**Hand-over after the visit: pit-emptying carrier for fermented grain**

The buyer is an integrator equipping one distillery hall. He wants twelve a year: a heavy-duty mecanum-wheeled carrier that straddles a fermenting pit, with a powered rake and conveyors to load the grain into carts. He adds route planning himself.

**Site.** Pits are 3.0 m wide and 1.4 m deep, with 0.9 m of floor along each side and a cart lane beyond one of them. Dig at least 0.9 m down. The half metre at walls and bottom is another grade, dug by hand. Cart rims are 1.5 m high and stand 0.2 m off the machine's side.

**Work.** 15 t/h, 200 kg on the rake at a time, 5 kN digging resistance. Travel at 20 m/min in any direction.

**Limits.** Ready to travel: 8.5 m long, 4.8 m wide, 5.8 m high. Mass up to 15 t, but no wheel may put more than 3 t on the slab. The floor varies by 50 mm between wheels and has 10 mm steps at its joints.

**Supply.** 400 V, 40 kW, from sockets up to 50 m away. It must also drive for an hour unplugged between pits.

**Surroundings.** Wet, warm and acidic, but not an explosive zone. Grain should not touch painted or rusting steel. People work nearby, so the machine must stop before they reach moving parts (ISO 3691-4).

**Price.** He expects to pay about €300,000. That leaves no money for tooling used on a dozen machines.

**Our side.** We are an ordinary special-machine builder: welding, machining, sheet work with a 3 m laser bed, painting, assembly and controls. Outside firms supply castings, forgings, gears, heat treatment, mouldings, plastics, hydraulics and electronics.

**Design reasoning**

**What the slab and the pit demand**

I expect about 13.4 t empty. With the rake out and loaded, I estimate the centre of mass 0.8 m behind the middle. With wheel groups 3.4 m apart, the rear carries 0.5 + 0.8/3.4 = 74%, or 10.0 t of 13.6. Four wheels would put 5.0 t on each rear one. Eight put 2.5 t there, so it has eight.

The wheels run on the side strips, with 3.74 m between their inner faces. That leaves 0.37 m to each pit edge, so the machine can shift sideways while it digs.

| Question | Chosen | Rejected, and why |
|---|---|---|
| Wheels | eight | four: 5.0 t each at the rear |
| Uneven floor | oil cylinders, paired at each corner | springs: to stay below 3 t over ±25 mm they may be only 0.20 kN/mm, so they sag 125 mm and the machine leans as the rake goes out |
| Digging | rotor and scraper chain on a boom | 200 kg grab: 75 lifts an hour, one every 48 s |
| Raising the boom | rope winch on 400 V | cylinders: 45 kNm at 5°/s is 3.9 kW, more than the 3 kW battery-fed oil pack |
| Loading carts | tilting wing conveyor | fixed at 30°: 4.74 m wide, almost the whole passage |

**Getting eight wheels to share the load**

Each wheel hangs on a carriage with 80 mm of travel on two 60 mm columns. Its 63 mm cylinder gives 50 kN at 160 bar, against 25 kN of wheel load. The wheel stands 185 mm outboard of the columns, which makes 4.6 kNm. On two bronze bushes 220 mm long this moment alone gives a peak pressure of 6 × 2.31 kNm / (60 × 220²) = 4.8 MPa.

Plate cheeks take the load across to 200 × 300 × 8 inner beams. Half the machine placed at mid-span would give 67 kN × 3.4 m / 4 = 57 kNm, or 89 MPa.

**Wheel and drive**

Eight barrel rollers at 45° make a wheel of 508 mm. The axle has two taper bearings of its own, the outboard one across the wheel's middle plane, so the reducer carries little but torque.

- Speed: 3000 rpm through 160:1 gives 18.75 rpm, or 30 m/min.
- Push: 8 × 900 Nm / 0.254 m = 28 kN. Rolling at 5% takes 6.7 kN and digging 5 kN.
- A 10 mm step: 25 kN × 71 mm = 1.8 kNm, within the 2.0 kNm peak.

**Digging and lifting the grain**

At the 640 mm tine tips, 5 kN needs 3.2 kNm. A 1150 Nm gear motor with a 13:38 chain stage gives 3.4 kNm before losses. A second motor and stage of the same kind drive the scraper chain at 0.34 m/s. Its flights are 200 mm apart, so 15 t/h means 2.4 kg on each.

The boom leans 12° back when parked, because ropes can only pull and its weight must stay behind the pivot. It swings 138°, to 60° below level. The head folds forward over the machine to keep the parked length short.

The winch gearbox allows 18 kNm. On a 208 mm rope radius that is 86 kN, shared by two ropes. Lifting asks for a factor of 5, so each must hold 5 × 86 / 2 = 215 kN. A common 16 mm rope of 180 kN would give only 4.2, so I take a compacted one of 215 kN. The drum turns at 0.61 rad/s, so this takes 11 kW and I choose a 15 kW motor. Two brakes hold it. At full power the motor would pull 15 kW / (0.61 rad/s × 0.208 m) = 118 kN, so its inverter must cap the pull. The swaged eyes keep only about 90% of the rope's strength, so the cap is 2 × 0.9 × 215 kN / 5 = 77 kN. That counts on an even pull, which nothing in the model ensures yet: the ropes need an equaliser.

Two cylinders work the head with at least 2 × 34.5 kN × 0.20 m = 14 kNm. With the boom fully down, 5 kN at the lowest tines takes 5 kN × 0.42 m = 2.1 kNm of that, and the head's weight comes on top.

**From rake to cart**

The chain drops its grain on a belt rising at 21°. A cross belt then feeds the cleated wing, which tilts from 10° to 60°. The tilt cylinder's lever is 284 mm at the low end and 308 mm at the high end, so it never lifts with less than 14 kNm. All three belts use 3 kW drum motors, which keep the drives inside the frames.

**Making twelve a year**

| Pieces | Material | Process |
|---|---|---|
| Beams, cheeks, tower, boom, head | structural steel S355 | sawn box section and laser-cut plate, welded |
| Wheel bodies | steel C45 | turned and milled from solid |
| Roller cores; treads | steel C45; rubber (cast polyurethane, 93 Shore A) | turned; cast on the core |
| Axles, columns, pins | 42CrMo4 | turned; columns and bearing seats ground |
| Carriages, axle housings | S355 | milled, turned |
| Guide and joint bushes | phosphor bronze | turned, pressed in |
| Wheel discs | steel DC01 | spun |
| Covers, deck plates | mild steel S235 | laser-cut; corner covers folded |
| Flights, rake deck, paddles, combs, transfer sides and flares, belt beds, wing, cabinet | stainless 304 | laser-cut, folded, welded |

Cast wheel bodies would need two patterns, one for each hand, and the roller seats would still be milled. At 48 of each hand a year I machine them from bar. The bays have 10.5 mm corners to suit a 20 mm cutter. The 3 m laser bed splits the front skirt into three and the transfer belt's sides into two.

**Power and lines**

Two 48 V, 300 Ah batteries feed the wheels and the oil pack. The 400 V motors take power from a reel with 60 m of cable. Winch, rake, belts, reel and charger add up to 44.5 kW before losses, so the controls stop both rake motors while the winch hoists. That leaves 29.5 kW, or about 35 with losses. Lines to the rake pass through 32 mm bores in its pivot pins, where they twist instead of being dragged.

**Building and servicing it**

1. Weld the frame. Slide each drive in from the side, push its columns up from below, then bolt on the wheel.
2. Fit drive boxes, batteries and deck, then tower, winch, cabinet, stand and reel.
3. Fit the cross belt. Slide the transfer belt in from the rear before the boom closes that way, then fit the wing.
4. Pin on the boom, reeve its ropes, pin on the head, and fit covers and control drawer.

Belts and scraper chains tighten with jack screws. The batteries come down on their trays. A sensor leg blocks the straight way out sideways, so the frame is jacked up, and they go inward under the inner beam and leave by the open rear.

**Check against the brief**

The model that follows does not yet have guards on the drive chains, an equaliser for the ropes, pressure sensors for the corner jacks, rounded tine roots, full protection from the hall's air, or stainless steel in all of the rake that touches grain; all of these hold up its release.

- **Depth 0.9 m: reach met,** with a stop in the controls. Fully down, the tines reach 1.19 m and the head's side plates 1.25 m. If the plain paddles had to dig to 0.9 m, the side plates would cut about 0.2 m into the bottom layer. So each comb has 26 tines, all at 640 mm, over the full 1.7 m of the paddle. The controls stop the boom with the rotor's shaft 0.26 m below the floor: the tips are then at 0.26 + 0.64 = 0.90 m, and the side plates hang no deeper. This is at normal ride height: on its jacks the frame can stand 55 mm higher or 25 mm lower, and how the stop corrects for that has still to be worked out.
- **Half-metre wall strip: reach met, separation missed.** A 0.15 m sideways shift brings the paddles to 0.5 m from the wall, but the fold cylinders then stand 0.3 m inside the strip. Can the buyer have these strips dug out first?
- **15 t/h and 200 kg: to be tested.** Grain may slip back on the slope, which is 52° with the tines at 0.9 m, or fall through between the tines.
- **5 kN digging: to be tested.** The rotor drive has 5% in hand before losses. With the tines 0.9 m down, the ropes give 77 kN × 0.48 m = 37 kNm; the rake needs an estimated 20, and 5 kN at the tine tips, 2.45 m below the pivot, adds 12. At full depth the ropes give 77 kN × 0.36 m = 28 kNm and about 31 is needed, so the stop at 0.9 m serves here too. The turning tines push the rake up instead: with their shaft 2.78 m from the pivot, by as much as 5 kN × (2.78 + 0.64) m = 17 kNm. Only its weight, the estimated 20, holds it down, so the test must show that it does not jump.
- **Cart: met with the machine centred.** At 30° the spout's lip is 1.75 m high and 0.36 m outboard. After a 0.15 m shift away from a standing cart, only 0.36 - 0.15 - 0.20 = 0.01 m reaches past its rim. Can the buyer move the cart along?
- **Travel size: met.** 7.6 m long with the drawer shut, 4.31 m wide with the wing at 60°, 5.14 m high. Opening the head with the boom up would reach 6.0 m, so the controls block it.
- **15 t, and 3 t a wheel: to be tested** by weighing. I estimate 13.4 t and 2.5 t, without sideways imbalance. Four closed oil groups do not level themselves across a diagonal; the valves must do it, and the pressure sensors they need at each corner aren't in the model yet.
- **20 m/min: met,** at 30 straight on or sideways and 21 on the diagonal, where only half the wheels drive.
- **Floor: travel met,** 80 mm for 50. The 10 mm steps are met straight on; sideways, where the small rollers must climb them, they are to be tested. The cheek legs clear the floor by 50 mm, and by only 25 with the frame fully down.
- **Roller pins: to be tested.** With all the load on one end bearing and no help from the far lug, a 16.4 mm thread relief at the lug's face would see 25 kN × 19 mm / 433 mm³ = 1100 MPa. 42CrMo4 yields at about 750, so the 25 mm shank runs 10 mm on into the threaded lug and takes the bending at its face: 25 kN × 19 mm / 1534 mm³ = 310 MPa. This is still the wheel's weak spot: the test must show how much bending reaches the relief inside the lug.
- **40 kW: met only with that interlock. 50 m: met,** with 60.
- **One hour unplugged: met.** Rolling takes 6.7 kN × 0.5 m/s = 3.4 kW and the oil pack up to 4 kW; the batteries hold 28.8 kWh.
- **No painted steel on grain: missed.** Paddles, combs, transfer sides and hopper flares are 304. The combs are 12 mm thick, so that six of their 26 tines can hold the whole 5 kN: 5 kN × 170 mm / (6 × 720 mm³) = 197 MPa, where 304 yields at 210. That is 6% in hand on a guessed share, and the sharp tine roots are loaded at every turn: they must be rounded and their fatigue worked out. The rake's side plates, spiders and comb bars are painted S355, to save cost. These and every other painted or rusting part that the grain touches must become stainless: plate and tube in 304, shafts and pins in a stronger grade, bearings and bolts bought so. 304 is weaker and dearer than S355, so thickness has to be worked out again.
- **Wet, warm, acidic air: not shown.** The suspension columns are bare 42CrMo4, and a filter fan draws hall air through the cabinet. Column protection, closed cabinet cooling and the sealing of motors and electronics must be settled before release.
- **Stopping for people: missed until the drive chains are guarded, then to be tested.** Chains and tines run open behind three corner scanners; the third watches the near rear corner, which the lowered rake hides from the others. The drive chains need sheet guards. Their wheels overhang the boom's side plate and stand before the head's open lattice, so each guard needs a back as well. The boom's upper strut passes the head's chain at 10 mm and must be slimmer there to let one in. Even three scanners cannot see someone straight behind the rake or crouching in the pit, so after each stop it starts only by hand, with the pit in view. Two pit-edge sensors face outboard and cannot see the edge between the wheels, so four more look down inboard of the wheels, one at each corner. They sit 1.70 m from the middle and stop the drives after a sideways shift of 0.20 m, when the wheels still have 0.17 m of floor. The test must also show whether they can tell a full pit from the floor.
- **€300,000: not costed.** Painted steel away from the grain, laser-cut weldments, eight like wheel stations and shared motors serve it.

design.py (build123d, millimetres) builds the pieces and their assembly, and ends with product, the parts list, where each made piece names the folder of its shop programs. Its other words: bodies: what moves as one, the first standing still; joins: how the copies of a body hold; joints: a tree, each at 0 in the pose drawn; stops: copies that meet at the end of a range; loops: pins that close a linkage; couples: gears, screws, belts and cables; rolls: how it runs on the floor; cables: drawn only; order: each copy with the way it comes from, and how far; show: about six seconds of the product at work; along: threaded on before the wire is fixed; edge: stands at a table's edge; digs: goes into the ground; carries: the load of its use; yearly: how many are made in a year; spec: the ratings, loads, sizes and flows of such a product; drives: what moves each axis; tools: tool points with their payload. Part 1 of 6:

FILE: design.py
"""Eight-wheel mecanum carrier that straddles a fermenting pit, with its rake, winch and conveyors."""
import functools
import itertools
import math
from contextlib import contextmanager

from build123d import *


BOTH = (-1, 1)


def polar(radius, angle):
    return radius * math.cos(math.radians(angle)), radius * math.sin(math.radians(angle))


def ring(diameter, count, start=0):
    return [polar(diameter / 2, start + 360 * k / count) for k in range(count)]


def grid(xs, ys):
    return list(itertools.product(xs, ys))


def corners(length, width, centre=(0, 0)):
    return [(centre[0] + i * length / 2, centre[1] + j * width / 2) for i, j in grid(BOTH, BOTH)]


# Materials and finishes
S235, S355, C45, CRMO = "mild steel S235", "structural steel S355", "steel C45", "alloy steel 42CrMo4"
INOX, BRONZE = "stainless steel 304", "phosphor bronze"
FRAME_PAINT, COVER_PAINT, TOWER_PAINT = "#6f6a64 paint", "#a3a39c paint", "#47474a paint"
RAKE_PAINT, DARK_PAINT, STAND_PAINT = "#5a514a paint", "#33322f paint", "#85827a paint"
STAINLESS, BRIGHT, BLACKENED, ZINC = "stainless steel", "bright steel", "blackened steel", "zinc steel"

# Fasteners. Every thread in a tapped hole is set with medium threadlocker
PITCH = {3: 0.5, 4: 0.7, 5: 0.8, 6: 1, 8: 1.25, 10: 1.5, 12: 1.75, 16: 2, 20: 2.5, 24: 3}
CLEAR = {3: 3.4, 4: 4.5, 5: 5.5, 6: 6.6, 8: 9, 10: 11, 12: 13.5, 16: 17.5, 20: 22, 24: 26}
CAP_HEAD = {3: (5.5, 2.5), 4: (7, 3), 5: (8.5, 4), 6: (10, 5), 8: (13, 6), 10: (16, 8), 12: (18, 10), 16: (24, 14)}  # ISO 4762: head, key
HEX_HEAD = {8: (13, 5.3), 10: (16, 6.4), 12: (18, 7.5), 16: (24, 10), 20: (30, 12.5)}  # ISO 4017: across flats, height
BUTTON_HEAD = {5: (9.5, 2.75, 3), 6: (10.5, 3.3, 4), 8: (14, 4.4, 5)}  # ISO 7380: head, height, key
NUT_SIZES = {8: (13, 6.8, 9.2), 10: (16, 8.4, 11.4), 12: (18, 10.8, 14.4), 16: (24, 14.8, 19.6)}  # across flats, height to ISO 4032 and to ISO 7040
CLINCH_SIZES = {4: (5.4, 7.9, 2), 5: (6.4, 8.7, 2), 6: (8.7, 11, 4)}  # self-clinching nuts: hole, body, height
CLINCH_HOLE = {d: sizes[0] for d, sizes in CLINCH_SIZES.items()}
SEAT_PRESS = 0.04  # ground seats of rolling bearings
LEAD_IN = 1

# Chassis
LENGTH, WIDTH, DECK, SKIRT = 6000, 4300, 720, 115
SKIN = 3
POST, POST_FOOT = (80, 80, 6), 130  # box sections are (width, height, wall)
SIDE_BEAM, INNER_BEAM, END_BEAM, BEARER, RIB = (200, 160, 8), (200, 300, 8), (80, 120, 6), (150, 120, 8), (50, 50, 5)
OUTER_RIB = (60, 100, 6)
SIDE_FACE = WIDTH / 2 - SKIN - POST[0]
SIDE_INSIDE = SIDE_FACE - SIDE_BEAM[0]
NOTCH = 1150  # half the gap between the inner beams, through which the rake swings
INNER_Y, INNER_OUTSIDE = NOTCH + INNER_BEAM[0] / 2, NOTCH + INNER_BEAM[0]
BEAM_END = LENGTH / 2 - SKIN - END_BEAM[0]
END_X = BEAM_END + END_BEAM[0] / 2
UNDER_BEAM = DECK - SIDE_BEAM[1]
CROSS_BEAM_X, BEARER_X = (-1400, 0, 1400), 2760
OUTER_RIB_X, LONG_RIB_Y, SHORT_RIB_Y = range(1890, 2900, 320), (-1000, -780, 900), (-900, -450, 0, 450, 900)
BELLY, BELLY_T, BELLY_FACE = 335, 10, SIDE_FACE - 2 * SIDE_BEAM[2]
FRONT_COVER, REAR_COVER, ARCH = 1050, 1400, 262
COVER_WINDOW = (2785, 2885, 520)  # from x, to x, sill
COVER_SCREW_Z, SKIRT_SCREW_Z = (190, 660), (190, 560)
DECK_PLATE_X, DECK_T, DECK_EDGE = (-990, 1860), 8, 2120
SIDE_Y = SIDE_FACE - SIDE_BEAM[0] / 2
DECK_SCREW_X = (-940, -420, 450, 950, 1800)

# Wheels
WHEEL_R, WHEEL_X, WHEEL_Y = 254, (-2400, -1000, 1000, 2400), 1995
ROLLERS, ROLLER_PITCH_R, ROLLER_HALF, ROLLER_END_R, ROLLER_SLANT = 8, 200, 120, 38.3, 45
ROLLER_R = WHEEL_R - ROLLER_PITCH_R
CORE_R, CORE_END_R, CORE_BORE = 39, 28, 27
NEEDLE_D, NEEDLE_L, THRUST_D, THRUST_T = 38, 30, 52, 3.9
PIN_D, PIN_PLAY, PIN_THREAD, PIN_KEY = 25, 0.03, 20, 12
LUG_IN, LUG_OUT = 124, 150
PIN_SHOULDER = LUG_IN + 10  # the pin's shank runs on into the threaded lug
RIM_R, RIM_HALF, RIM_INSIDE, WAIST_R = 242, 125, 70, 141
BAY_FLOOR, BAY_END, BAY_BELLY, BAY_KNEE, CUTTER_R = 153, 42, 56, 40, 10.5
POCKET_FLOOR, POCKET_HALF, POCKET_OUT = 182, 24, 230
WEB_OUT, WEB_IN, HOLLOW_D, SPIGOT_D = -105, -65, 230, 120
DISH_IN, DISH_OUT, DISH_DEPTH, DISH_T = 120, 200, 38, 3
WHEEL_BOLTS = ring(190, 8, 22.5)

# Axle, in the wheel's frame: Z runs inboard, Y up
AXLE_FLANGE_D, AXLE_FLANGE_T, AXLE_D, AXLE_END, AXLE_BORE = 226, 28, 80, 160, 55
SEAL_D, SEAL_W, SEAL_Z = 110, 12, -32
CONE_BACKS = (-15, 140)
LOCK_NUT_D, LOCK_NUT_T = 105, 15  # KM16, M80 x 2
HOUSING_D, HOUSING_NOSE, HOUSING_FLANGE_D, HOUSING_FLANGE_T, HOUSING_NECK, PILOT_D = 180, -33, 250, 30, 126, 160
CARRIAGE_Z, CARRIAGE_T, CARRIAGE_HALF, CARRIAGE_FLANK = 165, 40, 130, 110
DRIVE_BOLTS = ring(215, 6)
REDUCER_Z = CARRIAGE_Z + CARRIAGE_T
REDUCER_D, REDUCER_L, REDUCER_FLANGE_T, REDUCER_RATIO, REDUCER_SHAFT = 180, 320, 20, 160, 125
SERVO, SERVO_PILOT, SERVO_SHAFT, SERVO_FLANGE_T, SERVO_L, SERVO_BRAKE_L = 130, 110, 22, 14, 190, 75  # 130 mm servo flange
SERVO_BOLTS = ring(145, 4, 45)
SERVO_PLUGS = (150, 230)

# Taper roller bearing 30216
TAPER_BORE = 80  # bore
TAPER_OD = 140  # outside diameter
TAPER_T = 28.25  # width in all, back to back
TAPER_B = 26  # width of the inner ring
TAPER_CW = 22  # width of the outer ring
TAPER_RI = 2.5  # inner ring: corner radius at the back, smallest
TAPER_RO = 2.0  # outer ring: corner radius at the back, smallest
TAPER_ROLLER = 14.1  # roller diameter, middle
TAPER_N = 21  # rollers
TAPER_ANGLE = 15.996  # outer raceway from the axis
TAPER_LEAN = 14.195  # roller axis from the shaft's axis
TAPER_APEX = -202.961  # height where the cones meet
TAPER_S = 224.28  # from there to the roller's middle

# Suspension
LIFT_UP, LIFT_DOWN = 25, 55
COLUMN_D, COLUMN_PLAY, COLUMN_X, COLUMN_THREAD, COLUMN_NUT_T = 60, 0.3, 200, 24, 12
SLEEVE_D, SLEEVE_L, BUSH_D, BUSH_PRESS = 100, 220, 70, 0.09
COLUMN_Z = CARRIAGE_Z + CARRIAGE_T / 2
COLUMN_Y = WHEEL_Y - COLUMN_Z
BAY_HALF, BAY_T, BAY_OUT, BAY_IN = 360, 20, 2105, 1690
BAY_UNDER = UNDER_BEAM - BAY_T
CHEEK_X, CHEEK_T, LEG_HALF, LEG_FOOT = 320, 15, 70, 50
TIE_T, TIE_W, TIE_WAIST, TIE_NOTCH = 20, 110, 36, 85
TIE_TOP = WHEEL_R - SLEEVE_L / 2 - LIFT_DOWN
JACK_D, JACK_BORE, JACK_ROD, JACK_L, JACK_FLANGE = 80, 63, 40, 135, (140, 100, 20)
JACK_BOLTS, JACK_PORT_Z = corners(110, 70), 660
WAY_Y, WAY_Z, WAY_SIZE, HOSE_WAY = 1520, 470, (260, 110), (COLUMN_Y + 25, 605)  # through the cheeks

# Covers and what hangs on the frame
POST_Y, POST_Z = WIDTH / 2 - SKIN - POST[0] / 2, (POST_FOOT + DECK) / 2
FRONT_POST_X, REAR_POST_X = LENGTH / 2 - FRONT_COVER + SKIN + POST[0] / 2, REAR_COVER - LENGTH / 2 - SKIN - POST[0] / 2
UNDER_END, SKIRT_SCREW_Y = DECK - END_BEAM[1], 25
CORNER_STOP, BUTTON_HOLE = (2045, 582), 22.3  # standard 22 mm panel hole
BELLY_Z, BELLY_H = (BELLY + UNDER_BEAM) / 2, UNDER_BEAM - BELLY
SHORT_BELLY, LONG_BELLY = WHEEL_X[3] - WHEEL_X[2] - 2 * BAY_HALF, 2 * (WHEEL_X[2] - BAY_HALF)
BELLY_X = (WHEEL_X[2] + WHEEL_X[3]) / 2
DRIVE_BOX, DRIVE_BOX_LIP, DRIVE_BOX_X, DRIVE_WAY = (340, 220, 99), 22, 60, 110
DRIVE_BOX_SCREWS = corners(DRIVE_BOX[0] + DRIVE_BOX_LIP + 4, 160)
SERVO_DRIVE, SERVO_DRIVE_X = (160, 90, 55), 112
BATTERY, BATTERY_Y, BATTERY_EAR, FLOOR_T, LEDGE = (900, 440, 290), 1600, 40, 8, (50, 400, 15)
LEDGE_X = WHEEL_X[2] - CHEEK_X - CHEEK_T / 2 - LEDGE[0] / 2
TRAY_BOLTS = corners(2 * LEDGE_X, 320)
BATTERY_BOLTS = corners(BATTERY[0] + BATTERY_EAR, 300)
LEG_X, LEG_FOOT_Z = 520, 90
EDGE_SENSOR_Z = (120, 160)
EDGE_SENSOR_SCREWS = [(0, z - sum(EDGE_SENSOR_Z) / 2) for z in EDGE_SENSOR_Z]
PIT_SENSOR_Y = 1700  # the sensors that look down, between the wheels and the pit
SCANNER_Y, SCANNER_Z, SCANNER_SCREWS = 2050, 100, corners(40, 40)
BRACKET = (110, 150, 6)  # reach, width, thickness
RECEIVER, RECEIVER_AT = (110, 100, 80), (2900, -1900)
DRAWER_Y, DRAWER_WINDOW, DRAWER_Z, DRAWER_OUT = 170, (940, 290), 445, 342
DRAWER, DRAWER_FLOOR = (600, 902, 170), 310
SLIDE_L, SLIDE_H, SLIDE_T, SLIDE_Z, SLIDE_SCREWS = 590, 110, 19, 385, (60, 200, 530)
RAIL_T, RAIL_BACK = 8, 2390
DRAWER_LOCK = (-440, 90)
DRAWER_STOP, DRAWER_BUTTONS = (0, -45), ((-200, -30), (-110, 30), (0, 60), (110, 30), (200, -30), (290, 30))
CONTROLLER, CONVERTER, CONTACTOR, FUSE = (260, 180, 230), (160, 100, 50), (110, 80, 90), (120, 60, 50)
DRAWER_DEVICES = {"Controller": (CONTROLLER, (100, -330)), "Converter": (CONVERTER, (-150, -130)), "Main contactor": (CONTACTOR, (-150, 200)), "Main fuse": (FUSE, (-150, 330))}
BOARD, BOARD_AT, STANDOFF = (120, 80, 1.6), (100, 50), 10
BOARD_SCREWS, BOARD_PLUGS = corners(BOARD[0] - 10, BOARD[1] - 10), (45, 16)

# Tower
TOWER_REAR, TOWER_FRONT, TOWER_HALF, TOWER_TOP = -2200, -1040, 1850, 2460
TOWER_POST, TOWER_BEAM, TOWER_HEAD, TOWER_RAIL = (200, 150, 6), (150, 150, 5), (150, 300, 6), (150, 180, 6)
TOWER_Y, TOWER_POST_X = TOWER_HALF - TOWER_POST[1] / 2, (TOWER_REAR + TOWER_POST[0] / 2, TOWER_FRONT - TOWER_POST[0] / 2)
TOWER_BEAM_X, TOWER_INNER_Y = (TOWER_REAR + TOWER_BEAM[0] / 2, TOWER_FRONT - TOWER_BEAM[0] / 2), 1275
TOWER_X, TOWER_GAP = (TOWER_REAR + TOWER_FRONT) / 2, TOWER_FRONT - TOWER_REAR - 2 * TOWER_POST[0]
PAD_T, SOLE_T, CAP_T = 20, 15, 8
TOWER_FOOT, TOWER_BOLTS = DECK + PAD_T + SOLE_T, grid((-75, 75), (1420, 1630))
LUG = (70, 110, 20)

# Panel and cabinet
PANEL, PANEL_X, PANEL_T, LID_DEPTH = (515, 570, 170), -1520, 2, 20
PANEL_FOOT = TOWER_FOOT + TOWER_RAIL[1]
PANEL_BOLTS, PANEL_RAIL_Y, LID_SCREW_Y, LID_SCREW_Z = (-150, 150), 100, (-200, 200), 13
DISPLAY, DISPLAY_AT = (250, 170, 45), (-5, 135)
DISPLAY_SCREWS = corners(DISPLAY[0] - 14, DISPLAY[1] - 14, DISPLAY_AT)
PANEL_STOP = (190, 190)
PANEL_BUTTONS = grid([-200], (70, 130, 190)) + [(190, 90)] + grid(range(-180, 181, 60), (-35, -135))
CABINET, CABINET_X, CABINET_FACE, CABINET_T = (700, 480, 1240), -610, -1940, 2
PLINTH, PLINTH_T, DOOR_DEPTH, JAMB = 150, 3, 20, 25
CABINET_Y, CABINET_FOOT = CABINET_FACE + CABINET[1] / 2, DECK + DECK_T + PLINTH
CABINET_BOLTS = corners(600, 280, (CABINET_X, CABINET_Y))
DOOR = (CABINET[0] / 2 - 2, CABINET[2])
DOOR_SWING, HINGE_D, HINGE_Z, LOCK_AT = 120, 16, (-450, 450), (55, 20)
GLAND_X, GLAND_Z, GLAND_SIZES = range(-270, 271, 60), 560, [25] * 9 + [40]
FILTER, FILTER_WAY, FILTER_Y, FILTER_Z, FILTER_SCREWS = 250, 200, -90, (-420, 420), corners(224, 224)  # in the rear-facing wall
DOOR_STRIP, EARTH_Z = (26, 1200), -560
BACK_PLATE = (620, 1080, 20)
INVERTER, SMALL_INVERTER, CHARGER, BREAKER, LOGIC = (320, 170, 200), (170, 90, 150), (250, 160, 110), (160, 140, 110), (200, 100, 80)
EARTH_BAR = (200, 32, 25)
CABINET_DEVICES = [("Inverter", INVERTER, (x, 310)) for x in (-200, 0, 200)] + [("Small inverter", SMALL_INVERTER, (x, -10)) for x in (-240, -120, 0)]
CABINET_DEVICES += [("Logic controller", LOGIC, (200, -20)), ("Charger", CHARGER, (180, -340)), ("Main breaker", BREAKER, (-180, -340)), ("Earth bar", EARTH_BAR, (0, -340))]

# Middle stand
STAND_REAR, STAND_FRONT, STAND_HALF, STAND_TOP, STAND_SILL = 510, 1375, 1700, 1500, 1005
STAND_TUBE, STAND_SOLE = (80, 180, 4), (250, 120, 10)
STAND_X, STAND_Y, STAND_GAP = (STAND_REAR + STAND_FRONT) / 2, STAND_HALF - STAND_TUBE[0] / 2, STAND_FRONT - STAND_REAR - 2 * STAND_TUBE[1]
STAND_LEGS = corners(STAND_GAP + STAND_TUBE[1], 2 * STAND_Y, (STAND_X, 0))
STAND_SOLE_BOLTS = corners(220, 80)
STAND_BOLTS = [(x + dx, y + dy) for x, y in STAND_LEGS for dx, dy in STAND_SOLE_BOLTS]
STAND_FOOT, SHELF_T = DECK + DECK_T + STAND_SOLE[2], 12
REEL_Y, REEL_Z, REEL_R, REEL_X, REEL_CORE_R, REEL_WOUND_R = -1100, 1840, 400, (870, 1270), 150, 370
REEL_DRIVE_X, REEL_FOOT_T, REEL_BOLTS = (560, 850), 13, corners(220, 300, (705, REEL_Y))

# Hydraulic pack
TANK, TANK_AT = (720, 250, 240), (30, -1295)
PACK_BOLTS = corners(TANK[0] + 30, 160, TANK_AT)
DECK_WAYS = [(-570, -1620), (560, -1480)]  # under the cabinet, and for the hoses

# Winch
SKID, SKID_Y, SKID_X = (100, 50, 5), (-860, -330, 250, 620, 980, 1480), (-2150, -1050)
BED, BED_T = [(-2150, -950), (-1050, -950), (-1050, -540), (-820, -540), (-820, 1560), (-2150, 1560)], 20
BED_TOP = TOWER_TOP + SKID[1] + BED_T
WINCH_Z, WINCH_MOTOR_X, DRUM_X, WINCH_STAGES = 2850, -1300, -1850, (10, 12.5)
AXIS_HEIGHT = WINCH_Z - BED_TOP
MOTOR_Y, MOTOR_L, MOTOR_R, MOTOR_H, MOTOR_SHAFT, MOTOR_SHAFT_L = 110, 780, 205, 200, 55, 110  # IEC frame 200L
MOTOR_FEET = grid((-159, 159), (-133, -438))
STOOL, STOOL_T, CAST_FOOT = (100, 100, 5), 20, 22
BRAKE_Y, BRAKE_D, BRAKE_W, BRAKE_HUB, THRUSTER_X = (240, 980), 300, 140, 180, 350
BRAKE_BOLTS = corners(190, 100)
GEARBOX_Y, GEARBOX_BOLTS = (430, 800), grid((-2125, -1070), (470, 760))
DRUM_Y, DRUM_TUBE, DRUM_FLANGE_D, DRUM_FLANGE_T, DRUM_HUB_D, DRUM_HUB_L = (-750, 400), (400, 8), 520, 12, 160, 180
DRUM_SHAFT, DRUM_JOURNAL, DRUM_BEARING_Y, PILLOW_H, PILLOW_BOLTS = 100, 60, -830, 70, grid((-92, 92), [0])
ROPE_D, ROPE_Y, ROPE_TURNS = 16, (-540, 0), 6
ROPE_ANCHOR = (70, 45, 12, 20)  # width, height, thickness, height of its hole

# What the three belts share. Each is drawn along its run: X from the idler to the drum motor, Y up from it
BELT_W, BELT_T, PULLEY, PULLEY_HALF, PULLEY_SHAFT, SHAFT_FLATS = 1200, 5, (220, 4), 610, 40, 30
PULLEY_R = PULLEY[0] / 2
SIDE_T, FIXED_INSIDE, WING_INSIDE, SHEET_T = 6, 630, 620, 2
FIXED_OUTSIDE, WING_OUTSIDE = FIXED_INSIDE + SIDE_T, WING_INSIDE + SIDE_T
IDLER_BEARING, IDLER_END_T = (80, 18), 26  # bearing 6208
SHAFT_BUSH_D, SHAFT_BUSH_L = 46, 19.5
TAKE_UP, TAKE_UP_SCREWS, TAKE_UP_TRAVEL = (-80, 60, 65, 12), grid((-45, 25), (-48, 48)), 40  # from, to, half its height, thickness
KEEPER, KEEPER_SCREWS, WELD_NUT_T = (100, 150, 8), grid([0], (-52, 52)), 6.5
JACK_LUG, JACK_LUG_GAP, JACK_SCREW_Z, JACK_SCREW_L = (40, 24, 15), 30, 10, 80
TIE, BED_GAP, BED_TOP_N = (50, 50, 2), 130, PULLEY_R - 0.5
FOOT, FOOT_Y, FOOT_BOLTS, FOOT_OFFSET = (160, 10), (-38, 45), grid((-55, 55), [15]), 665
FOOT_TOP = DECK + PAD_T + FOOT[1]

# Transfer belt
TRANSFER_TAIL, TRANSFER_SLOPE, TRANSFER_L, TRANSFER_JOINT = (-1950, 790), 21, 3250, 1600
TRANSFER_LOW, TRANSFER_HIGH, TRANSFER_WINDOW = -150, 450, (1900, 2260, 160, 350)
TRANSFER_TIES = range(300, 3000, 650)
FLARE, FLARE_AT, FLARE_ANGLE = (800, 300), (420, 300), 55
CHUTE, CHUTE_AT, CHUTE_SLOPE = (430, 710, 100), (1150, 1750), 40
PLOUGH = (2450, 3150, -60, 180)  # from, to, where it ends across the belt, height

# Feed belt and wing; the foot bracket's outline is (y, z), those of hood and spout run along the wing and up from it
CROSS_X, FEED_Y, FEED_Z, FEED_RIM, HOPPER_TOP, HOPPER_END = 2080, (60, 1390), 1080, 1160, 1410, 1230
FEED_L, BRACKET_END, FEED_FEET, FEED_TIES = FEED_Y[1] - FEED_Y[0], 390, (-290, 400, 750, 1060), (250, 660, 1080)
FOOT_BRACKET = [(-380, FOOT_TOP), (BRACKET_END, FOOT_TOP), (BRACKET_END, HOPPER_TOP), (310, HOPPER_TOP), (-200, 1480), (-330, 1290), (-380, 950)]
WING_HINGE, WING_SLOPE, WING_RANGE, WING_L = (-200, 950), 47, (10, 60), 2370
WING_LOW, WING_RIM, WING_SKIRT, WING_END, PAN_L = -165, 100, 300, 2440, 2215
WING_TIES, WING_FLANGE = range(250, 2300, 470), (1400, 2250, 40)
CLEAT, CLEAT_PITCH = (8, 25), 200
HOOD, HOOD_CHEEK_MORE, HOOD_SCREWS = [(2300, 300), (2655, 240), (2589, -24)], [(2480, 30), (2440, 112), (2215, 112)], [(2260, 135), (2340, 135)]
SPOUT, SPOUT_CHEEK, SPOUT_SCREWS = [(2405, -145), (2405, -450)], [(2230, -168), (2400, -468), (2541, -385), (2475, -10), (2445, -19), (2420, -68), (2290, -68), (2203, -92)], [(2260, -125), (2340, -125)]
PROP, PROP_AT, PROP_L, PROP_OUT, PROP_PIN = (50, 50, 2), (1295, 138), 560, WING_OUTSIDE + 0.5, 16
TORQUE_TUBE, TORQUE_AT, LEVER_PIN = (150, 80, 8), (260, WING_LOW - 40), (-190, -270)
WING_SENSOR = (600, 20)  # on the rear side
TILT_BASE, TILT_BEAM_Y = (475, 600), 580

# Hydraulic cylinders, 63/35, and their pins
RAM_BORE, RAM_ROD, RAM_TUBE, RAM_PIN, RAM_EYE, RAM_EYE_W, RAM_DEAD = 63, 35, 75, 30, 60, 35, 225
TILT_STROKE, FOLD_STROKE, FORK_T, PIN_WASHER = 300, 500, 10, (44, 4)
FORK_HALF = RAM_EYE_W / 2 + 0.5

# Rake boom. It is drawn from its pivot: X forward, Y along it
PIVOT, BOOM_LEAN, BOOM_RANGE = (-2850, 1550), 12, 138
BOOM_INSIDE, RAKE_T, BOOM_JOINT = 1060, 8, 700
BOOM_OUTSIDE = BOOM_INSIDE + RAKE_T
CHAIN_X, DRIVE_SHAFT, TAIL_SHAFT = -330, -700, 1900
KNEE, BAIL, FOLD_BASE, BOOM_MOTOR = (-480, 2400), (700, 1450), (0, 1575), (340, -347)
CHORD, CHORD_X, CHORD_START, CHORD_END = (60, 60, 4), (-480, -180), -600, (2290, 1990)
BOOM_BACK, BOOM_FRONT = CHORD_X[0] - 40, CHORD_X[1] + 40
RUNG, RUNG_Y = (80, 80, 4), (-400, 250, 950, 1600)
BAIL_TUBE, STRUT_FEET, STRUT_SHORT = (140, 10), ((-90, 880), (-90, 1880)), 95
RAKE_DECK_W, DECK_RAIL_Y, DECK_RAIL, CHAIN_RAIL_Y = BELT_W, (-520, 0, 520), (-480, 1880), (-480, 1680)
NOSE_TUBE = (2 * (CHORD_X[1] + CHORD[0] / 2 - CHAIN_X), 3)  # carries the deck round the drive shaft
RAM_TUBE_BRACE, KNEE_RIB, BOOM_SENSOR = (90, 8), (2040, 15, 60), (-70, 300)
FEELER, FEELER_ENDS, FEELER_SHOE = (40, 40, 3), ((-470, 2010), (-1226, 1930)), (110, 60)
PEDESTAL_Y, PEDESTAL_T, PEDESTAL_FOOT, PEDESTAL_POST_X, PEDESTAL_CAP_T = 1185, 20, (-2905, -2300), -2830, 10
JOINT_PIN, JOINT_BUSH, JOINT_BOSS_D, JOINT_BOSS_L, JOINT_GAP, JOINT_Y = 70, 80, 120, 100, 5, 1030
PIN_LOCK_Z, PIN_WAY, PIN_SCREWS, WASHER_T = 20, 32, ring(51, 4, 45), 5
STUB_D, FOLD_RAM_Y, FOLD_EYE_R, FOLD_EYE_ANGLE, FOLD_RANGE = 70, 1112, 350, -5, 90

# Chains
RAKE_PITCH, RAKE_TEETH, RAKE_ROLLER, RAKE_LINK_H, CHAIN_Y, WHEEL_T = 100, 10, 32, 39, 820, 15
CHAIN_RAIL, SHROUD_T = (40, 22), 6
RAKE_R = RAKE_PITCH / 2 / math.sin(math.pi / RAKE_TEETH)
FLIGHTS, FLIGHT, FLIGHT_HALF, FLIGHT_BOLT_Y = 31, (50, 80, 4), 850, 785
FLIGHT_SEAT = RAKE_LINK_H / 2 + 8
DRIVE_PITCH, DRIVE_ROLLER, DRIVE_LINK_H, PINION_TEETH, WHEEL_TEETH, DRIVE_CHAIN_OUT = 31.75, 19.05, 26, 13, 38, 25  # 20B-1
PINION_R, CHAIN_WHEEL_R = (DRIVE_PITCH / 2 / math.sin(math.pi / n) for n in (PINION_TEETH, WHEEL_TEETH))
RAKE_SHAFT, HUB_D, HUB_L, HUB_PLAY, HUB_BOLT_Z, CROSS_BOLT, CROSS_HOLE = 60, 100, 70, 0.25, 45, 16, 16.5
FLANGED, FLANGED_BOLTS, FLANGED_T, FLANGED_L = 175, corners(143, 143), 20, 68.7  # sizes of a UCF212
TENSIONER_SCREWS = grid((-43, 43), [50])
MOTOR_PLATE, MOTOR_PLATE_T, GEAR_MOTOR_BOLTS, GEAR_MOTOR_PILOT, GEAR_MOTOR_SHAFT = 340, 15, ring(265, 4, 45), 230, 50  # IEC flange FF265

# Rake head. It is drawn from the knee, X forward and Y up as it stands folded
HEAD_INSIDE, ROTOR, HEAD_MOTOR = 940, (920, 530), (1000, -737)
HEAD_OUTSIDE = HEAD_INSIDE + RAKE_T
HEAD_SHOULDER, HEAD_TOP, HEAD_TIP, HEAD_WAIST, HEAD_FOOT = (540, 680), (790, 1290), (1700, 720), (1220, -130), (990, -510)
HEAD_RUNGS, HEAD_RUNG, GIRDER_BAYS = ((1610, 600), (1690, 690), HEAD_WAIST, HEAD_FOOT), (50, 50, 3), 9
HEAD_WHEELS = (((1195, 375), 228, (50, 140)), ((870, -90), 130, (84,)))  # centre, radius, slant of the spokes
SHOE, SHOE_L, SHOE_AT, BLOCK_L, BLOCK_AT = (100, 190, 4), 430, (1890, 540), 250, ((780, 1110), (850, 1210))
GUARD = [(545, 1100), (560, 830), (760, 790), (1050, 840), (700, 1090)]
PADDLES, PADDLE_ANGLE, PADDLE_R, PADDLE_T, SPIDER_Y = 4, 75, (115, 470), 4, (-700, 0, 700)
PERFORATION, PERFORATION_PITCH = 32, 60
TINES, TINE_W, TINE_PITCH, TINE_TIP, COMB_ROOT = 26, 30, 66.8, 640, 420
COMB_T, COMB_BAR, COMB_BOLTS = 12, (50, 20), grid([445], (-810, -486, -162, 162, 486, 810))
APRON, APRON_AT, APRON_ANGLE, APRON_BEAM_AT, HEAD_SENSOR = (940, BELT_W, 6), (60, -230), 76.5, 400, (150, 10)

UP, DOWN, FRONT, REAR, NEAR, FAR = (0, 0, 1), (0, 0, -1), (1, 0, 0), (-1, 0, 0), (0, -1, 0), (0, 1, 0)
SIDEWAYS, ENDWAYS = Location(Plane.XZ), Location(Plane.YZ)  # drawing planes: (x, z) and (y, z)
FLIP = Rot(0, 180, 0)
ON_BASE = (Align.CENTER, Align.CENTER, Align.MIN)
PIECES, SHAPES = {}, {}


def listed(entry):
    """Enters make_<piece>() in the parts list."""
    def enter(make):
        name = make.__name__[5:].replace("_", " ").capitalize()
        PIECES[name] = entry if "bought" in entry else {"folder": make.__name__[5:], **entry}
        SHAPES[name] = functools.cache(make)
        return SHAPES[name]
    return enter


def made(material, finish, **more):
    return listed({"material": material, "finish": finish, **more})


def bought(sold_as, material, finish, grams, **more):
    return listed({"bought": sold_as, "material": material, "finish": finish, "grams": grams, **more})


def thread(d, start, end, male=False, pitch=None):
    return {"male": male, "d": d, "pitch": pitch or PITCH[d], "from": list(start), "to": list(end)}


def holes(d, points):
    """Round holes in the open sketch."""
    with Locations(*points):
        Circle(d / 2, mode=Mode.SUBTRACT)


def window(x0, x1, y0, y1, radius=0, mode=Mode.SUBTRACT):
    """A rectangle between these edges in the open sketch."""
    with Locations(((x0 + x1) / 2, (y0 + y1) / 2)):
        RectangleRounded(x1 - x0, y1 - y0, radius, mode=mode) if radius else Rectangle(x1 - x0, y1 - y0, mode=mode)


def blank(x0, x1, y0, y1, radius=0):
    window(x0, x1, y0, y1, radius, Mode.ADD)


def outline(points, radius=0):
    """A polygon with rounded corners."""
    area = sum(p[0] * q[1] - q[0] * p[1] for p, q in zip(points, [*points[1:], points[0]]))
    with BuildSketch() as shape:
        Polygon(*(points if area > 0 else points[::-1]), align=None)
        if radius:
            fillet(shape.vertices(), radius)
    return shape.sketch


def pad_shape(length, width, radius, centre=(0, 0)):
    a, b, c, d = corners(length, width, centre)
    return outline([a, c, d, b], radius)


def section(profile):
    """Half the section of a turned piece, from (radius, z) points."""
    return Plane.XZ * outline(profile)


def box_section(width, height, wall):
    with BuildSketch() as shape:
        RectangleRounded(width, height, 2 * wall)
        RectangleRounded(width - 2 * wall, height - 2 * wall, wall, mode=Mode.SUBTRACT)
    return shape.sketch


def tube_section(d, wall):
    with BuildSketch() as shape:
        Circle(d / 2)
        Circle(d / 2 - wall, mode=Mode.SUBTRACT)
    return shape.sketch


def folded_section(points, thickness, radius):
    """Sheet that lies to the left of the line through the points, bent with this inner radius."""
    points = [Vector(p) for p in points]
    lefts = [(q - p).normalized().rotate(Axis.Z, 90) for p, q in zip(points, points[1:])]
    inner = [p + (a + b) * (thickness / (1 + a.dot(b))) for p, a, b in zip(points, [lefts[0], *lefts], [*lefts, lefts[-1]])]
    turns = [a.cross(b).Z > 0 for a, b in zip(lefts, lefts[1:])]
    with BuildSketch() as shape:
        add(outline([tuple(p)[:2] for p in points + inner[::-1]]))
        for outside, inside, left in zip(points[1:], inner[1:], turns):
            for corner, r in ((outside, radius + thickness * left), (inside, radius + thickness * (not left))):
                fillet(shape.vertices().sort_by_distance(corner)[0], r)
    return shape.sketch


def tray(length, width, depth, thickness, lip=0):
    """Sheet with four edges folded up from z = 0; the two at the ends of X may carry an outward lip."""
    radius, (x, y) = 1.5 * thickness, (length / 2, width / 2)
    flat = 2 * (radius + thickness + 0.5)
    ends = [(-x, depth), (-x, 0), (x, 0), (x, depth)]
    if lip:
        ends = [(-x - lip, depth - thickness), (-x, depth - thickness), *ends[1:3], (x, depth - thickness), (x + lip, depth - thickness)]
    with BuildPart() as sheet:
        extrude(Plane.XZ * folded_section(ends, thickness, radius), (width - flat) / 2, both=True)
        extrude(Plane.YZ * folded_section([(-y, depth), (-y, 0), (y, 0), (y, depth)], thickness, radius), (length - flat) / 2, both=True)
    return sheet.part


def box_tube(sizes, length):
    with BuildPart() as tube:
        extrude(box_section(*sizes), length / 2, both=True)
    return tube.part


def flat(length, width, thickness):
    with BuildPart() as plate:
        Box(length, width, thickness)
    return plate.part


def device_screws(length, centre=(0, 0)):
    return [(centre[0] + i * (length / 2 + 8), centre[1]) for i in BOTH]


def device(length, width, height, fins=0):
    """A bought case on a base with two screw ears."""
    with BuildPart() as case:
        block(-length / 2, length / 2, -width / 2, width / 2, 0, height)
        chamfer(case.edges().group_by(Axis.Z)[-1], 3)
        block(-length / 2 - 16, length / 2 + 16, -15, 15, 0, 3)
        bore(CLEAR[5], 3, at_height(3, device_screws(length)))
        for k in range(fins):
            y = (k - (fins - 1) / 2) * width / (fins + 2)
            block(-length / 3, length / 3, y - 2, y + 2, height - 6, height, Mode.SUBTRACT)
    return case.part


def bore(d, depth, points, way=DOWN):
    """Holes in the open part, each from its point along way."""
    with Locations(*[Location(Plane(p, z_dir=way)) for p in points]):
        Cylinder(d / 2, depth, align=ON_BASE, mode=Mode.SUBTRACT)


def boss(d, length, points, way=UP):
    with Locations(*[Location(Plane(p, z_dir=way)) for p in points]):
        Cylinder(d / 2, length, align=ON_BASE)


def block(x0, x1, y0, y1, z0, z1, mode=Mode.ADD):
    with Locations(((x0 + x1) / 2, (y0 + y1) / 2, (z0 + z1) / 2)):
        Box(x1 - x0, y1 - y0, z1 - z0, mode=mode)


def point(place, *xyz):
    return [round(v, 3) for v in (place * Pos(*xyz)).position]


def heading(place, way=UP):
    return tuple(round(v, 6) + 0 for v in (place * Pos(*way)).position - place.position)


def at_height(z, points):
    return [(x, y, z) for x, y in points]


@functools.cache
def make_cap_screw(d, length):
    head, key = CAP_HEAD[d]
    with BuildPart() as screw:
        Cylinder(head / 2, d, align=ON_BASE)
        boss(d, length, [(0, 0, 0)], DOWN)
        with BuildSketch(Plane.XY.offset(d)):
            RegularPolygon(key / 2, 6, major_radius=False)
        extrude(amount=-0.55 * d, mode=Mode.SUBTRACT)
    return screw.part


@functools.cache
def make_hex_bolt(d, length):
    flats, height = HEX_HEAD[d]
    with BuildPart() as bolt:
        with BuildSketch():
            RegularPolygon(flats / 2, 6, major_radius=False)
        extrude(amount=height)
        boss(d, length, [(0, 0, 0)], DOWN)
    return bolt.part


@functools.cache
def make_button_screw(d, length):
    head, height, key = BUTTON_HEAD[d]
    with BuildPart() as screw:
        revolve(section([(0, -length), (d / 2, -length), (d / 2, 0), (head / 2, 0), (head / 2, 0.3 * height), (0.3 * head, height), (0, height)]), Axis.Z)
        with BuildSketch(Plane.XY.offset(height)):
            RegularPolygon(key / 2, 6, major_radius=False)
        extrude(amount=-0.6 * height, mode=Mode.SUBTRACT)
    return screw.part


@functools.cache
def make_set_screw(d, length):
    with BuildPart() as screw:
        boss(d, length, [(0, 0, 0)], DOWN)
        with BuildSketch():
            RegularPolygon(d / 4, 6, major_radius=False)
        extrude(amount=-0.4 * d, mode=Mode.SUBTRACT)
    return screw.part


def hex_nut(d, flats, height):
    with BuildPart() as nut:
        with BuildSketch():
            RegularPolygon(flats / 2, 6, major_radius=False)
            Circle(d / 2, mode=Mode.SUBTRACT)
        extrude(amount=height)
    return nut.part


@functools.cache
def make_nut(d):
    return hex_nut(d, *NUT_SIZES[d][:2])


@functools.cache
def make_locking_nut(d):
    flats, height, over_insert = NUT_SIZES[d]
    with BuildPart() as nut:
        add(hex_nut(d, flats, height))
        revolve(section([(d / 2, height), (0.47 * flats, height), (0.4 * flats, over_insert), (d / 2, over_insert)]), Axis.Z)
    return nut.part


@functools.cache
def make_clinch_nut(d):
    shank, body, height = CLINCH_SIZES[d]
    with BuildPart() as nut:
        revolve(section([(d / 2, -0.9), (shank / 2, -0.9), (shank / 2, 0), (body / 2, 0), (body / 2, height), (d / 2, height)]), Axis.Z)
    return nut.part


NUT, LOCKING, CLINCH = ("Nut", "ISO4032", make_nut), ("Locking nut", "ISO7040", make_locking_nut), ("Clinch nut", "CLINCH", make_clinch_nut)
CAP = ("Cap screw", "ISO4762", make_cap_screw)
HEX = ("Hex bolt", "ISO4017", make_hex_bolt)
BUTTON = ("Button screw", "ISO7380", make_button_screw)
GRUB = ("Set screw", "ISO4026", make_set_screw)


# ---- Chassis frame

@made(S355, FRAME_PAINT)
def make_side_beam():
    with BuildPart() as beam:
        extrude(box_section(*SIDE_BEAM), BEAM_END, both=True)
        bore(8, SIDE_BEAM[2], [(0, SIDE_BEAM[1] / 2, x) for x in DECK_SCREW_X], NEAR)
    return beam.part


@made(S355, FRAME_PAINT)
def make_inner_beam():
    with BuildPart() as beam:
        extrude(box_section(*INNER_BEAM), BEAM_END, both=True)
        bore(8, INNER_BEAM[2], [(0, INNER_BEAM[1] / 2, x) for x in DECK_SCREW_X], NEAR)
    return beam.part


@made(S355, FRAME_PAINT)
def make_cross_beam():
    with BuildPart() as beam:
        extrude(box_section(*INNER_BEAM), NOTCH, both=True)
    return beam.part


@made(S355, FRAME_PAINT)
def make_bay_plate():
    with BuildPart() as plate:
        with BuildSketch():
            blank(-BAY_HALF, BAY_HALF, COLUMN_Y - BAY_OUT, COLUMN_Y - BAY_IN, 5)
            holes(JACK_D + 2, [(0, 0)])
            holes(12, JACK_BOLTS)
            holes(COLUMN_THREAD, grid((-COLUMN_X, COLUMN_X), [0]))
        extrude(amount=BAY_T / 2, both=True)
    return plate.part


@made(S355, FRAME_PAINT)
def make_cheek():
    """Carries a wheel's load across to the inner beam."""
    with BuildPart() as plate:
        extrude(outline([(SIDE_FACE - BELLY_T, BELLY), (COLUMN_Y + LEG_HALF, BELLY), (COLUMN_Y + LEG_HALF, LEG_FOOT), (COLUMN_Y - LEG_HALF, LEG_FOOT),
                         (COLUMN_Y - LEG_HALF - 60, BELLY), (INNER_OUTSIDE, BELLY), (INNER_OUTSIDE, DECK), (SIDE_INSIDE, DECK), (SIDE_INSIDE, UNDER_BEAM),
                         (BAY_IN, UNDER_BEAM), (BAY_IN, BAY_UNDER), (SIDE_FACE - BELLY_T, BAY_UNDER)]), CHEEK_T / 2, both=True)
        with BuildSketch():
            with Locations((WAY_Y, WAY_Z)):
                SlotOverall(*WAY_SIZE)
            with Locations(HOSE_WAY):
                Circle(20)
        extrude(amount=CHEEK_T, both=True, mode=Mode.SUBTRACT)
    return plate.part


@made(S355, FRAME_PAINT)
def make_column_tie():
    with BuildPart() as plate:
        with BuildSketch():
            Rectangle(2 * CHEEK_X - CHEEK_T, TIE_W)
            for side in BOTH:  # room for the flanges of housing and reducer
                window(-TIE_NOTCH, TIE_NOTCH, *sorted((side * TIE_WAIST / 2, side * TIE_W)), 15)
            holes(COLUMN_D + 0.3, grid((-COLUMN_X, COLUMN_X), [0]))
        extrude(amount=TIE_T / 2, both=True)
    return plate.part


# ---- Mecanum wheel

def roller_seat(hand, k):
    """Roller k in the wheel's frame: Z along its pin, X away from the axle."""
    return Rot(0, 0, 360 * k / ROLLERS) * Pos(ROLLER_PITCH_R, 0, 0) * Rot(hand * ROLLER_SLANT, 0, 0)


def wheel_profile():
    dish_rim = DISH_IN + (RIM_HALF + WEB_OUT) * (DISH_OUT - DISH_IN) / DISH_DEPTH
    return [(SPIGOT_D / 2, WEB_OUT), (DISH_IN, WEB_OUT), (dish_rim, -RIM_HALF), (RIM_R, -RIM_HALF), (RIM_R, -RIM_INSIDE), (WAIST_R, -RIM_INSIDE), (WAIST_R, RIM_INSIDE),
            (RIM_R, RIM_INSIDE), (RIM_R, RIM_HALF), (HOLLOW_D / 2 + LEAD_IN, RIM_HALF), (HOLLOW_D / 2, RIM_HALF - LEAD_IN), (HOLLOW_D / 2, WEB_IN),
            (SPIGOT_D / 2 + LEAD_IN, WEB_IN), (SPIGOT_D / 2, WEB_IN - LEAD_IN)]


BAY = [(BAY_END, LUG_IN), (-BAY_END, LUG_IN), (-BAY_BELLY, BAY_KNEE), (-BAY_BELLY, -BAY_KNEE), (-BAY_END, -LUG_IN), (BAY_END, -LUG_IN), (BAY_BELLY, -BAY_KNEE), (BAY_BELLY, BAY_KNEE)]
POCKETS = [[(POCKET_HALF, end * LUG_OUT), (POCKET_HALF, end * POCKET_OUT), (-POCKET_HALF, end * POCKET_OUT), (-POCKET_HALF, end * LUG_OUT)] for end in BOTH]


def wheel_body(hand):
    """One piece: a spool whose two rims are notched into lugs for the roller pins."""
    with BuildPart() as notches:
        for points, floor in ((BAY, BAY_FLOOR), *((pocket, POCKET_FLOOR) for pocket in POCKETS)):
            extrude(Plane.YZ.offset(floor - ROLLER_PITCH_R) * outline(points, CUTTER_R), WHEEL_R - floor)
        boss(PIN_D, LUG_OUT + 1, [(0, 0, 0)], DOWN)
        boss(PIN_D, PIN_SHOULDER, [(0, 0, 0)])
        boss(PIN_THREAD, LUG_OUT + 1, [(0, 0, 0)])
    with BuildPart() as body:
        revolve(section(wheel_profile()), Axis.Z)
        bore(CLEAR[16], WEB_IN - WEB_OUT, at_height(WEB_IN, WHEEL_BOLTS))
        with Locations(*[roller_seat(hand, k) for k in range(ROLLERS)]):
            add(notches.part, mode=Mode.SUBTRACT)
    return body.part


def lug_threads(hand):
    return [thread(PIN_THREAD, point(roller_seat(hand, k), 0, 0, PIN_SHOULDER), point(roller_seat(hand, k), 0, 0, LUG_OUT)) for k in range(ROLLERS)]


@made(C45, DARK_PAINT, threads=lug_threads(1))
def make_left_wheel_body():
    return wheel_body(1)


@made(C45, DARK_PAINT, threads=lug_threads(-1))
def make_right_wheel_body():
    return wheel_body(-1)


DISH = [(0, 0), (DISH_IN, 0), (DISH_OUT, -DISH_DEPTH), (RIM_R, -DISH_DEPTH)]
DISH_FACE = [(r - DISH_T * math.tan(math.atan2(DISH_DEPTH, DISH_OUT - DISH_IN) / 2) * (0 < r < RIM_R), z - DISH_T) for r, z in DISH]


@made("steel DC01", DARK_PAINT)
def make_wheel_disc():
    with BuildPart() as disc:
        revolve(section(DISH + DISH_FACE[::-1]), Axis.Z)
        bore(CLEAR[16], DISH_T, at_height(0, WHEEL_BOLTS))
    return disc.part


def barrel(middle, end):
    """The solid outline of a barrel-shaped roller."""
    with BuildSketch(Plane.XZ) as shape:
        with BuildLine():
            ThreePointArc((end, -ROLLER_HALF), (middle, 0), (end, ROLLER_HALF))
            Polyline((end, ROLLER_HALF), (0, ROLLER_HALF), (0, -ROLLER_HALF), (end, -ROLLER_HALF))
        make_face()
    return shape.sketch


NEEDLE_SEAT = NEEDLE_D - SEAT_PRESS
CORE_BORE_PROFILE = [(NEEDLE_SEAT / 2 + 0.5, ROLLER_HALF), (NEEDLE_SEAT / 2, ROLLER_HALF - 0.5), (NEEDLE_SEAT / 2, ROLLER_HALF - NEEDLE_L - 0.5), (CORE_BORE / 2, ROLLER_HALF - NEEDLE_L - 0.5)]


@made(C45, BLACKENED)
def make_roller_core():
    with BuildPart() as core:
        revolve(barrel(CORE_R, CORE_END_R), Axis.Z)
        revolve(section([(0, ROLLER_HALF), *CORE_BORE_PROFILE, *[(r, -z) for r, z in CORE_BORE_PROFILE[::-1]], (0, -ROLLER_HALF)]), Axis.Z, mode=Mode.SUBTRACT)
    return core.part


@made("rubber", "#cf5a35 plastic")  # cast polyurethane, 93 Shore A
def make_roller_tread():
    with BuildPart() as tread:
        revolve(barrel(ROLLER_R, ROLLER_END_R) - barrel(CORE_R, CORE_END_R), Axis.Z)
    return tread.part


@bought("sealed needle roller and thrust bearing 25 x 38 x 34", "bearing steel 100Cr6", BRIGHT, 170)
def make_roller_bearing():
    with BuildPart() as bearing:
        revolve(section([(PIN_D / 2, -NEEDLE_L), (NEEDLE_D / 2, -NEEDLE_L), (NEEDLE_D / 2, 0), (THRUST_D / 2, 0), (THRUST_D / 2, THRUST_T), (PIN_D / 2, THRUST_T)]), Axis.Z)
    return bearing.part


@made(CRMO, BRIGHT, threads=[thread(PIN_THREAD, (0, 0, PIN_SHOULDER + 4), (0, 0, LUG_OUT), male=True)])
def make_roller_pin():
    r, tip = (PIN_D - PIN_PLAY) / 2, PIN_THREAD / 2
    with BuildPart() as pin:
        revolve(section([(0, -LUG_OUT), (r - LEAD_IN, -LUG_OUT), (r, LEAD_IN - LUG_OUT), (r, PIN_SHOULDER - 0.5), (r - 0.5, PIN_SHOULDER), (tip - 1.8, PIN_SHOULDER), (tip - 1.8, PIN_SHOULDER + 4),
                         (tip, PIN_SHOULDER + 4), (tip, LUG_OUT - 1.5), (tip - 1.5, LUG_OUT), (0, LUG_OUT)]), Axis.Z)
        bore(PIN_KEY, PIN_KEY + 4, [(0, 0, -LUG_OUT)], UP)
        with BuildSketch(Plane.XY.offset(-LUG_OUT)):
            RegularPolygon(PIN_KEY / 2 + 0.05, 6, major_radius=False)
        extrude(amount=PIN_KEY, mode=Mode.SUBTRACT)
    return pin.part


# ---- Axle and wheel drive

KEYS = {22: (6, 2.8), 50: (14, 3.8), 55: (16, 4.3), 100: (28, 6.4)}  # DIN 6885 by shaft: width, depth in the hub


def keyway(shaft, z0, z1):
    width, depth = KEYS[shaft]
    block(0, shaft / 2 + depth, -width / 2, width / 2, z0, z1, Mode.SUBTRACT)


def fitted_key(shaft, z0, z1):
    """The key that a bought shaft comes with."""
    width, depth = KEYS[shaft]
    block(0, shaft / 2 + depth - 0.3, -width / 2, width / 2, z0, z1)


@made(CRMO, BLACKENED, threads=[thread(AXLE_D, (0, 0, CONE_BACKS[1] - 2), (0, 0, AXLE_END), male=True, pitch=2)])
def make_axle():
    seat, spigot, back = AXLE_D / 2, SPIGOT_D / 2 - 0.02, WEB_IN + AXLE_FLANGE_T
    with BuildPart() as axle:
        revolve(section([(AXLE_BORE / 2, WEB_IN - 15), (spigot - LEAD_IN, WEB_IN - 15), (spigot, WEB_IN - 14), (spigot, WEB_IN), (AXLE_FLANGE_D / 2, WEB_IN), (AXLE_FLANGE_D / 2, back),
                         (SEAL_D / 2, back), (SEAL_D / 2, CONE_BACKS[0] - 4), (SEAL_D / 2 - 2, CONE_BACKS[0] - 2), (seat + 8, CONE_BACKS[0] - 2), (seat + 8, CONE_BACKS[0]), (seat + SEAT_PRESS / 2, CONE_BACKS[0]),
                         (seat + SEAT_PRESS / 2, CONE_BACKS[1] - 3), (seat, CONE_BACKS[1] - 2), (seat, AXLE_END - 1.5), (seat - 1.5, AXLE_END), (AXLE_BORE / 2 + LEAD_IN, AXLE_END), (AXLE_BORE / 2, AXLE_END - LEAD_IN)]), Axis.Z)
        keyway(AXLE_BORE, WEB_IN - 15, AXLE_END)
        bore(16, AXLE_FLANGE_T, at_height(back, WHEEL_BOLTS))
    return axle.part


CUP_SEAT, CUP_BACKS = TAPER_OD - SEAT_PRESS, (CONE_BACKS[0] + TAPER_T, CONE_BACKS[1] - TAPER_T)


@made(S355, DARK_PAINT)
def make_axle_housing():
    seat, cups, flange = CUP_SEAT / 2, CUP_BACKS, CARRIAGE_Z - HOUSING_FLANGE_T
    pilot = PILOT_D / 2 - 0.1
    with BuildPart() as housing:
        revolve(section([(seat + LEAD_IN, HOUSING_NOSE), (HOUSING_D / 2 - 2, HOUSING_NOSE), (HOUSING_D / 2, HOUSING_NOSE + 2), (HOUSING_D / 2, flange), (HOUSING_FLANGE_D / 2, flange),
                         (HOUSING_FLANGE_D / 2, CARRIAGE_Z), (pilot, CARRIAGE_Z), (pilot, CARRIAGE_Z + 11), (pilot - LEAD_IN, CARRIAGE_Z + 12), (seat + LEAD_IN, CARRIAGE_Z + 12), (seat, CARRIAGE_Z + 11),
                         (seat, cups[1]), (HOUSING_NECK / 2, cups[1]), (HOUSING_NECK / 2, cups[0]), (seat, cups[0]), (seat, HOUSING_NOSE + LEAD_IN)]), Axis.Z)
        bore(16, HOUSING_FLANGE_T, at_height(CARRIAGE_Z, DRIVE_BOLTS))
    return housing.part


TAPER = "taper roller bearing 30216, 80 x 140 x 28.25"


@bought(TAPER, "bearing steel 100Cr6", "ground steel", 528)
def make_taper_outer_ring():
    slope = math.tan(math.radians(TAPER_ANGLE))
    with BuildPart() as ring:
        Cylinder(TAPER_OD / 2, TAPER_CW, align=(Align.CENTER, Align.CENTER, Align.MIN))
        fillet(ring.edges().filter_by(GeomType.CIRCLE).sort_by(Axis.Z)[0], TAPER_RO)
        Cone(0.04 - TAPER_APEX * slope, 0.04 + (TAPER_CW - TAPER_APEX) * slope, TAPER_CW, align=(Align.CENTER, Align.CENTER, Align.MIN), mode=Mode.SUBTRACT)
    return ring.part


@bought(TAPER, "bearing steel 100Cr6", "ground steel", 1072)
def make_taper_inner_ring():
    half = math.radians(TAPER_ANGLE - TAPER_LEAN)  # the roller's own taper
    slope = math.tan(math.radians(TAPER_LEAN) - half)
    long = 0.68 * TAPER_B
    low, high = TAPER_T - 0.87 * TAPER_B, TAPER_T - 0.19 * TAPER_B  # the raceway lies between two ribs
    r_low, r_high = (low - TAPER_APEX) * slope + 0.05, (high - TAPER_APEX) * slope + 0.05
    cage = (TAPER_BORE + TAPER_OD) / 4 + 0.2 * TAPER_ROLLER
    flare = 0.41 * TAPER_B * math.tan(math.radians(TAPER_LEAN))
    with BuildPart() as ring:
        with Locations((0, 0, (low + high) / 2)):
            Cone(cage - flare, cage + flare, 0.82 * TAPER_B)
            Cone(cage - flare - 0.12 * TAPER_ROLLER, cage + flare - 0.12 * TAPER_ROLLER, 0.82 * TAPER_B, mode=Mode.SUBTRACT)
        with Locations(*[Rot(0, 0, 360 * k / TAPER_N) * Pos(0, 0, TAPER_APEX) * Rot(0, TAPER_LEAN, 0) * Pos(0, 0, TAPER_S) for k in range(TAPER_N)]):
            Cone((TAPER_S - long / 2) * math.tan(half), (TAPER_S + long / 2) * math.tan(half), long)
        with BuildSketch(Plane.XZ):
            Polygon((TAPER_BORE / 2, TAPER_T - TAPER_B), (r_low + 0.12 * TAPER_ROLLER, TAPER_T - TAPER_B), (r_low + 0.12 * TAPER_ROLLER, low), (r_low, low), (r_high, high),
                    (r_high + 0.35 * TAPER_ROLLER, high), (r_high + 0.35 * TAPER_ROLLER, TAPER_T), (TAPER_BORE / 2, TAPER_T), align=None)
        revolve(axis=Axis.Z)
        fillet(ring.edges().filter_by(GeomType.CIRCLE).group_by(Axis.Z)[-1].sort_by(SortBy.RADIUS)[0], TAPER_RI)
    return ring.part

@bought("rotary shaft seal 110 x 140 x 12, type AS, nbr", "rubber NBR", "black rubber", 130)
def make_axle_seal():
    with BuildPart() as seal:
        revolve(section([(SEAL_D / 2, 0), (TAPER_OD / 2, 0), (TAPER_OD / 2, SEAL_W), (TAPER_OD / 2 - 3, SEAL_W), (TAPER_OD / 2 - 3, 3), (SEAL_D / 2 + 4, 3), (SEAL_D / 2 + 4, 10), (SEAL_D / 2, 10)]), Axis.Z)
    return seal.part


@bought("self-locking bearing nut KM16, M80 x 2", "steel", BLACKENED, 400, threads=[thread(AXLE_D, (0, 0, 0), (0, 0, LOCK_NUT_T), pitch=2)])
def make_axle_nut():
    with BuildPart() as nut:
        with BuildSketch():
            add(tube_section(LOCK_NUT_D, (LOCK_NUT_D - AXLE_D) / 2))
            with PolarLocations(LOCK_NUT_D / 2, 4):
                Rectangle(7, 8, mode=Mode.SUBTRACT)
        extrude(amount=LOCK_NUT_T)
    return nut.part


REDUCER = "planetary reducer, frame 180, three stages, 160:1, 2000 Nm peak"


@bought(REDUCER, "steel", DARK_PAINT, 30000, threads=[thread(8, (x, y, REDUCER_L), (x, y, REDUCER_L - 20)) for x, y in SERVO_BOLTS])
def make_reducer_case():
    r, neck = REDUCER_D / 2, REDUCER_L - 60
    with BuildPart() as case:
        revolve(section([(0, -10), (PILOT_D / 2 - 0.1, -10), (PILOT_D / 2 - 0.1, 0), (HOUSING_FLANGE_D / 2, 0), (HOUSING_FLANGE_D / 2, REDUCER_FLANGE_T), (r, REDUCER_FLANGE_T),
                         (r, neck - 80), (r - 15, neck - 70), (r - 15, neck), (0, neck)]), Axis.Z)
        block(-SERVO / 2, SERVO / 2, -SERVO / 2, SERVO / 2, neck, REDUCER_L)
        revolve(section([(0, -10), (35, -10), (35, 30), (r - 18, 30), (r - 18, neck - 90), (r - 33, neck - 80), (r - 33, neck - 10), (25, neck - 10), (25, REDUCER_L - 6),
                         (SERVO_PILOT / 2, REDUCER_L - 6), (SERVO_PILOT / 2, REDUCER_L), (0, REDUCER_L)]), Axis.Z, mode=Mode.SUBTRACT)
        bore(CLEAR[16], REDUCER_FLANGE_T, at_height(REDUCER_FLANGE_T, DRIVE_BOLTS))
        bore(8, 20, at_height(REDUCER_L, SERVO_BOLTS))
    return case.part


@bought(REDUCER, "steel", BRIGHT, 10000)
def make_reducer_output():
    with BuildPart() as carrier:
        revolve(section([(0, -REDUCER_SHAFT), (AXLE_BORE / 2, -REDUCER_SHAFT), (AXLE_BORE / 2, -12), (34.95, -12), (34.95, 30.1), (68, 30.1), (68, 60), (0, 60)]), Axis.Z)
        boss(54, 90, at_height(60, ring(88, 3)))  # the planets of the last stage
        fitted_key(AXLE_BORE, 5 - REDUCER_SHAFT, 75 - REDUCER_SHAFT)
    return carrier.part


@bought(REDUCER, "steel", BRIGHT, 4000)
def make_reducer_input():
    step_z = REDUCER_L - 70
    with BuildPart() as sun:
        revolve(section([(0, 60.1), (16.5, 60.1), (16.5, 185), (50, 185), (50, step_z - 0.1), (24.95, step_z - 0.1), (24.95, REDUCER_L - 10), (0, REDUCER_L - 10)]), Axis.Z)
        bore(SERVO_SHAFT, 50, [(0, 0, REDUCER_L - 10)])
        keyway(SERVO_SHAFT, REDUCER_L - 60, REDUCER_L)
    return sun.part


SERVO_MOTOR = "servo motor 48 V 2 kW 3000 rpm, 130 flange, with 24 V power-off brake and encoder"
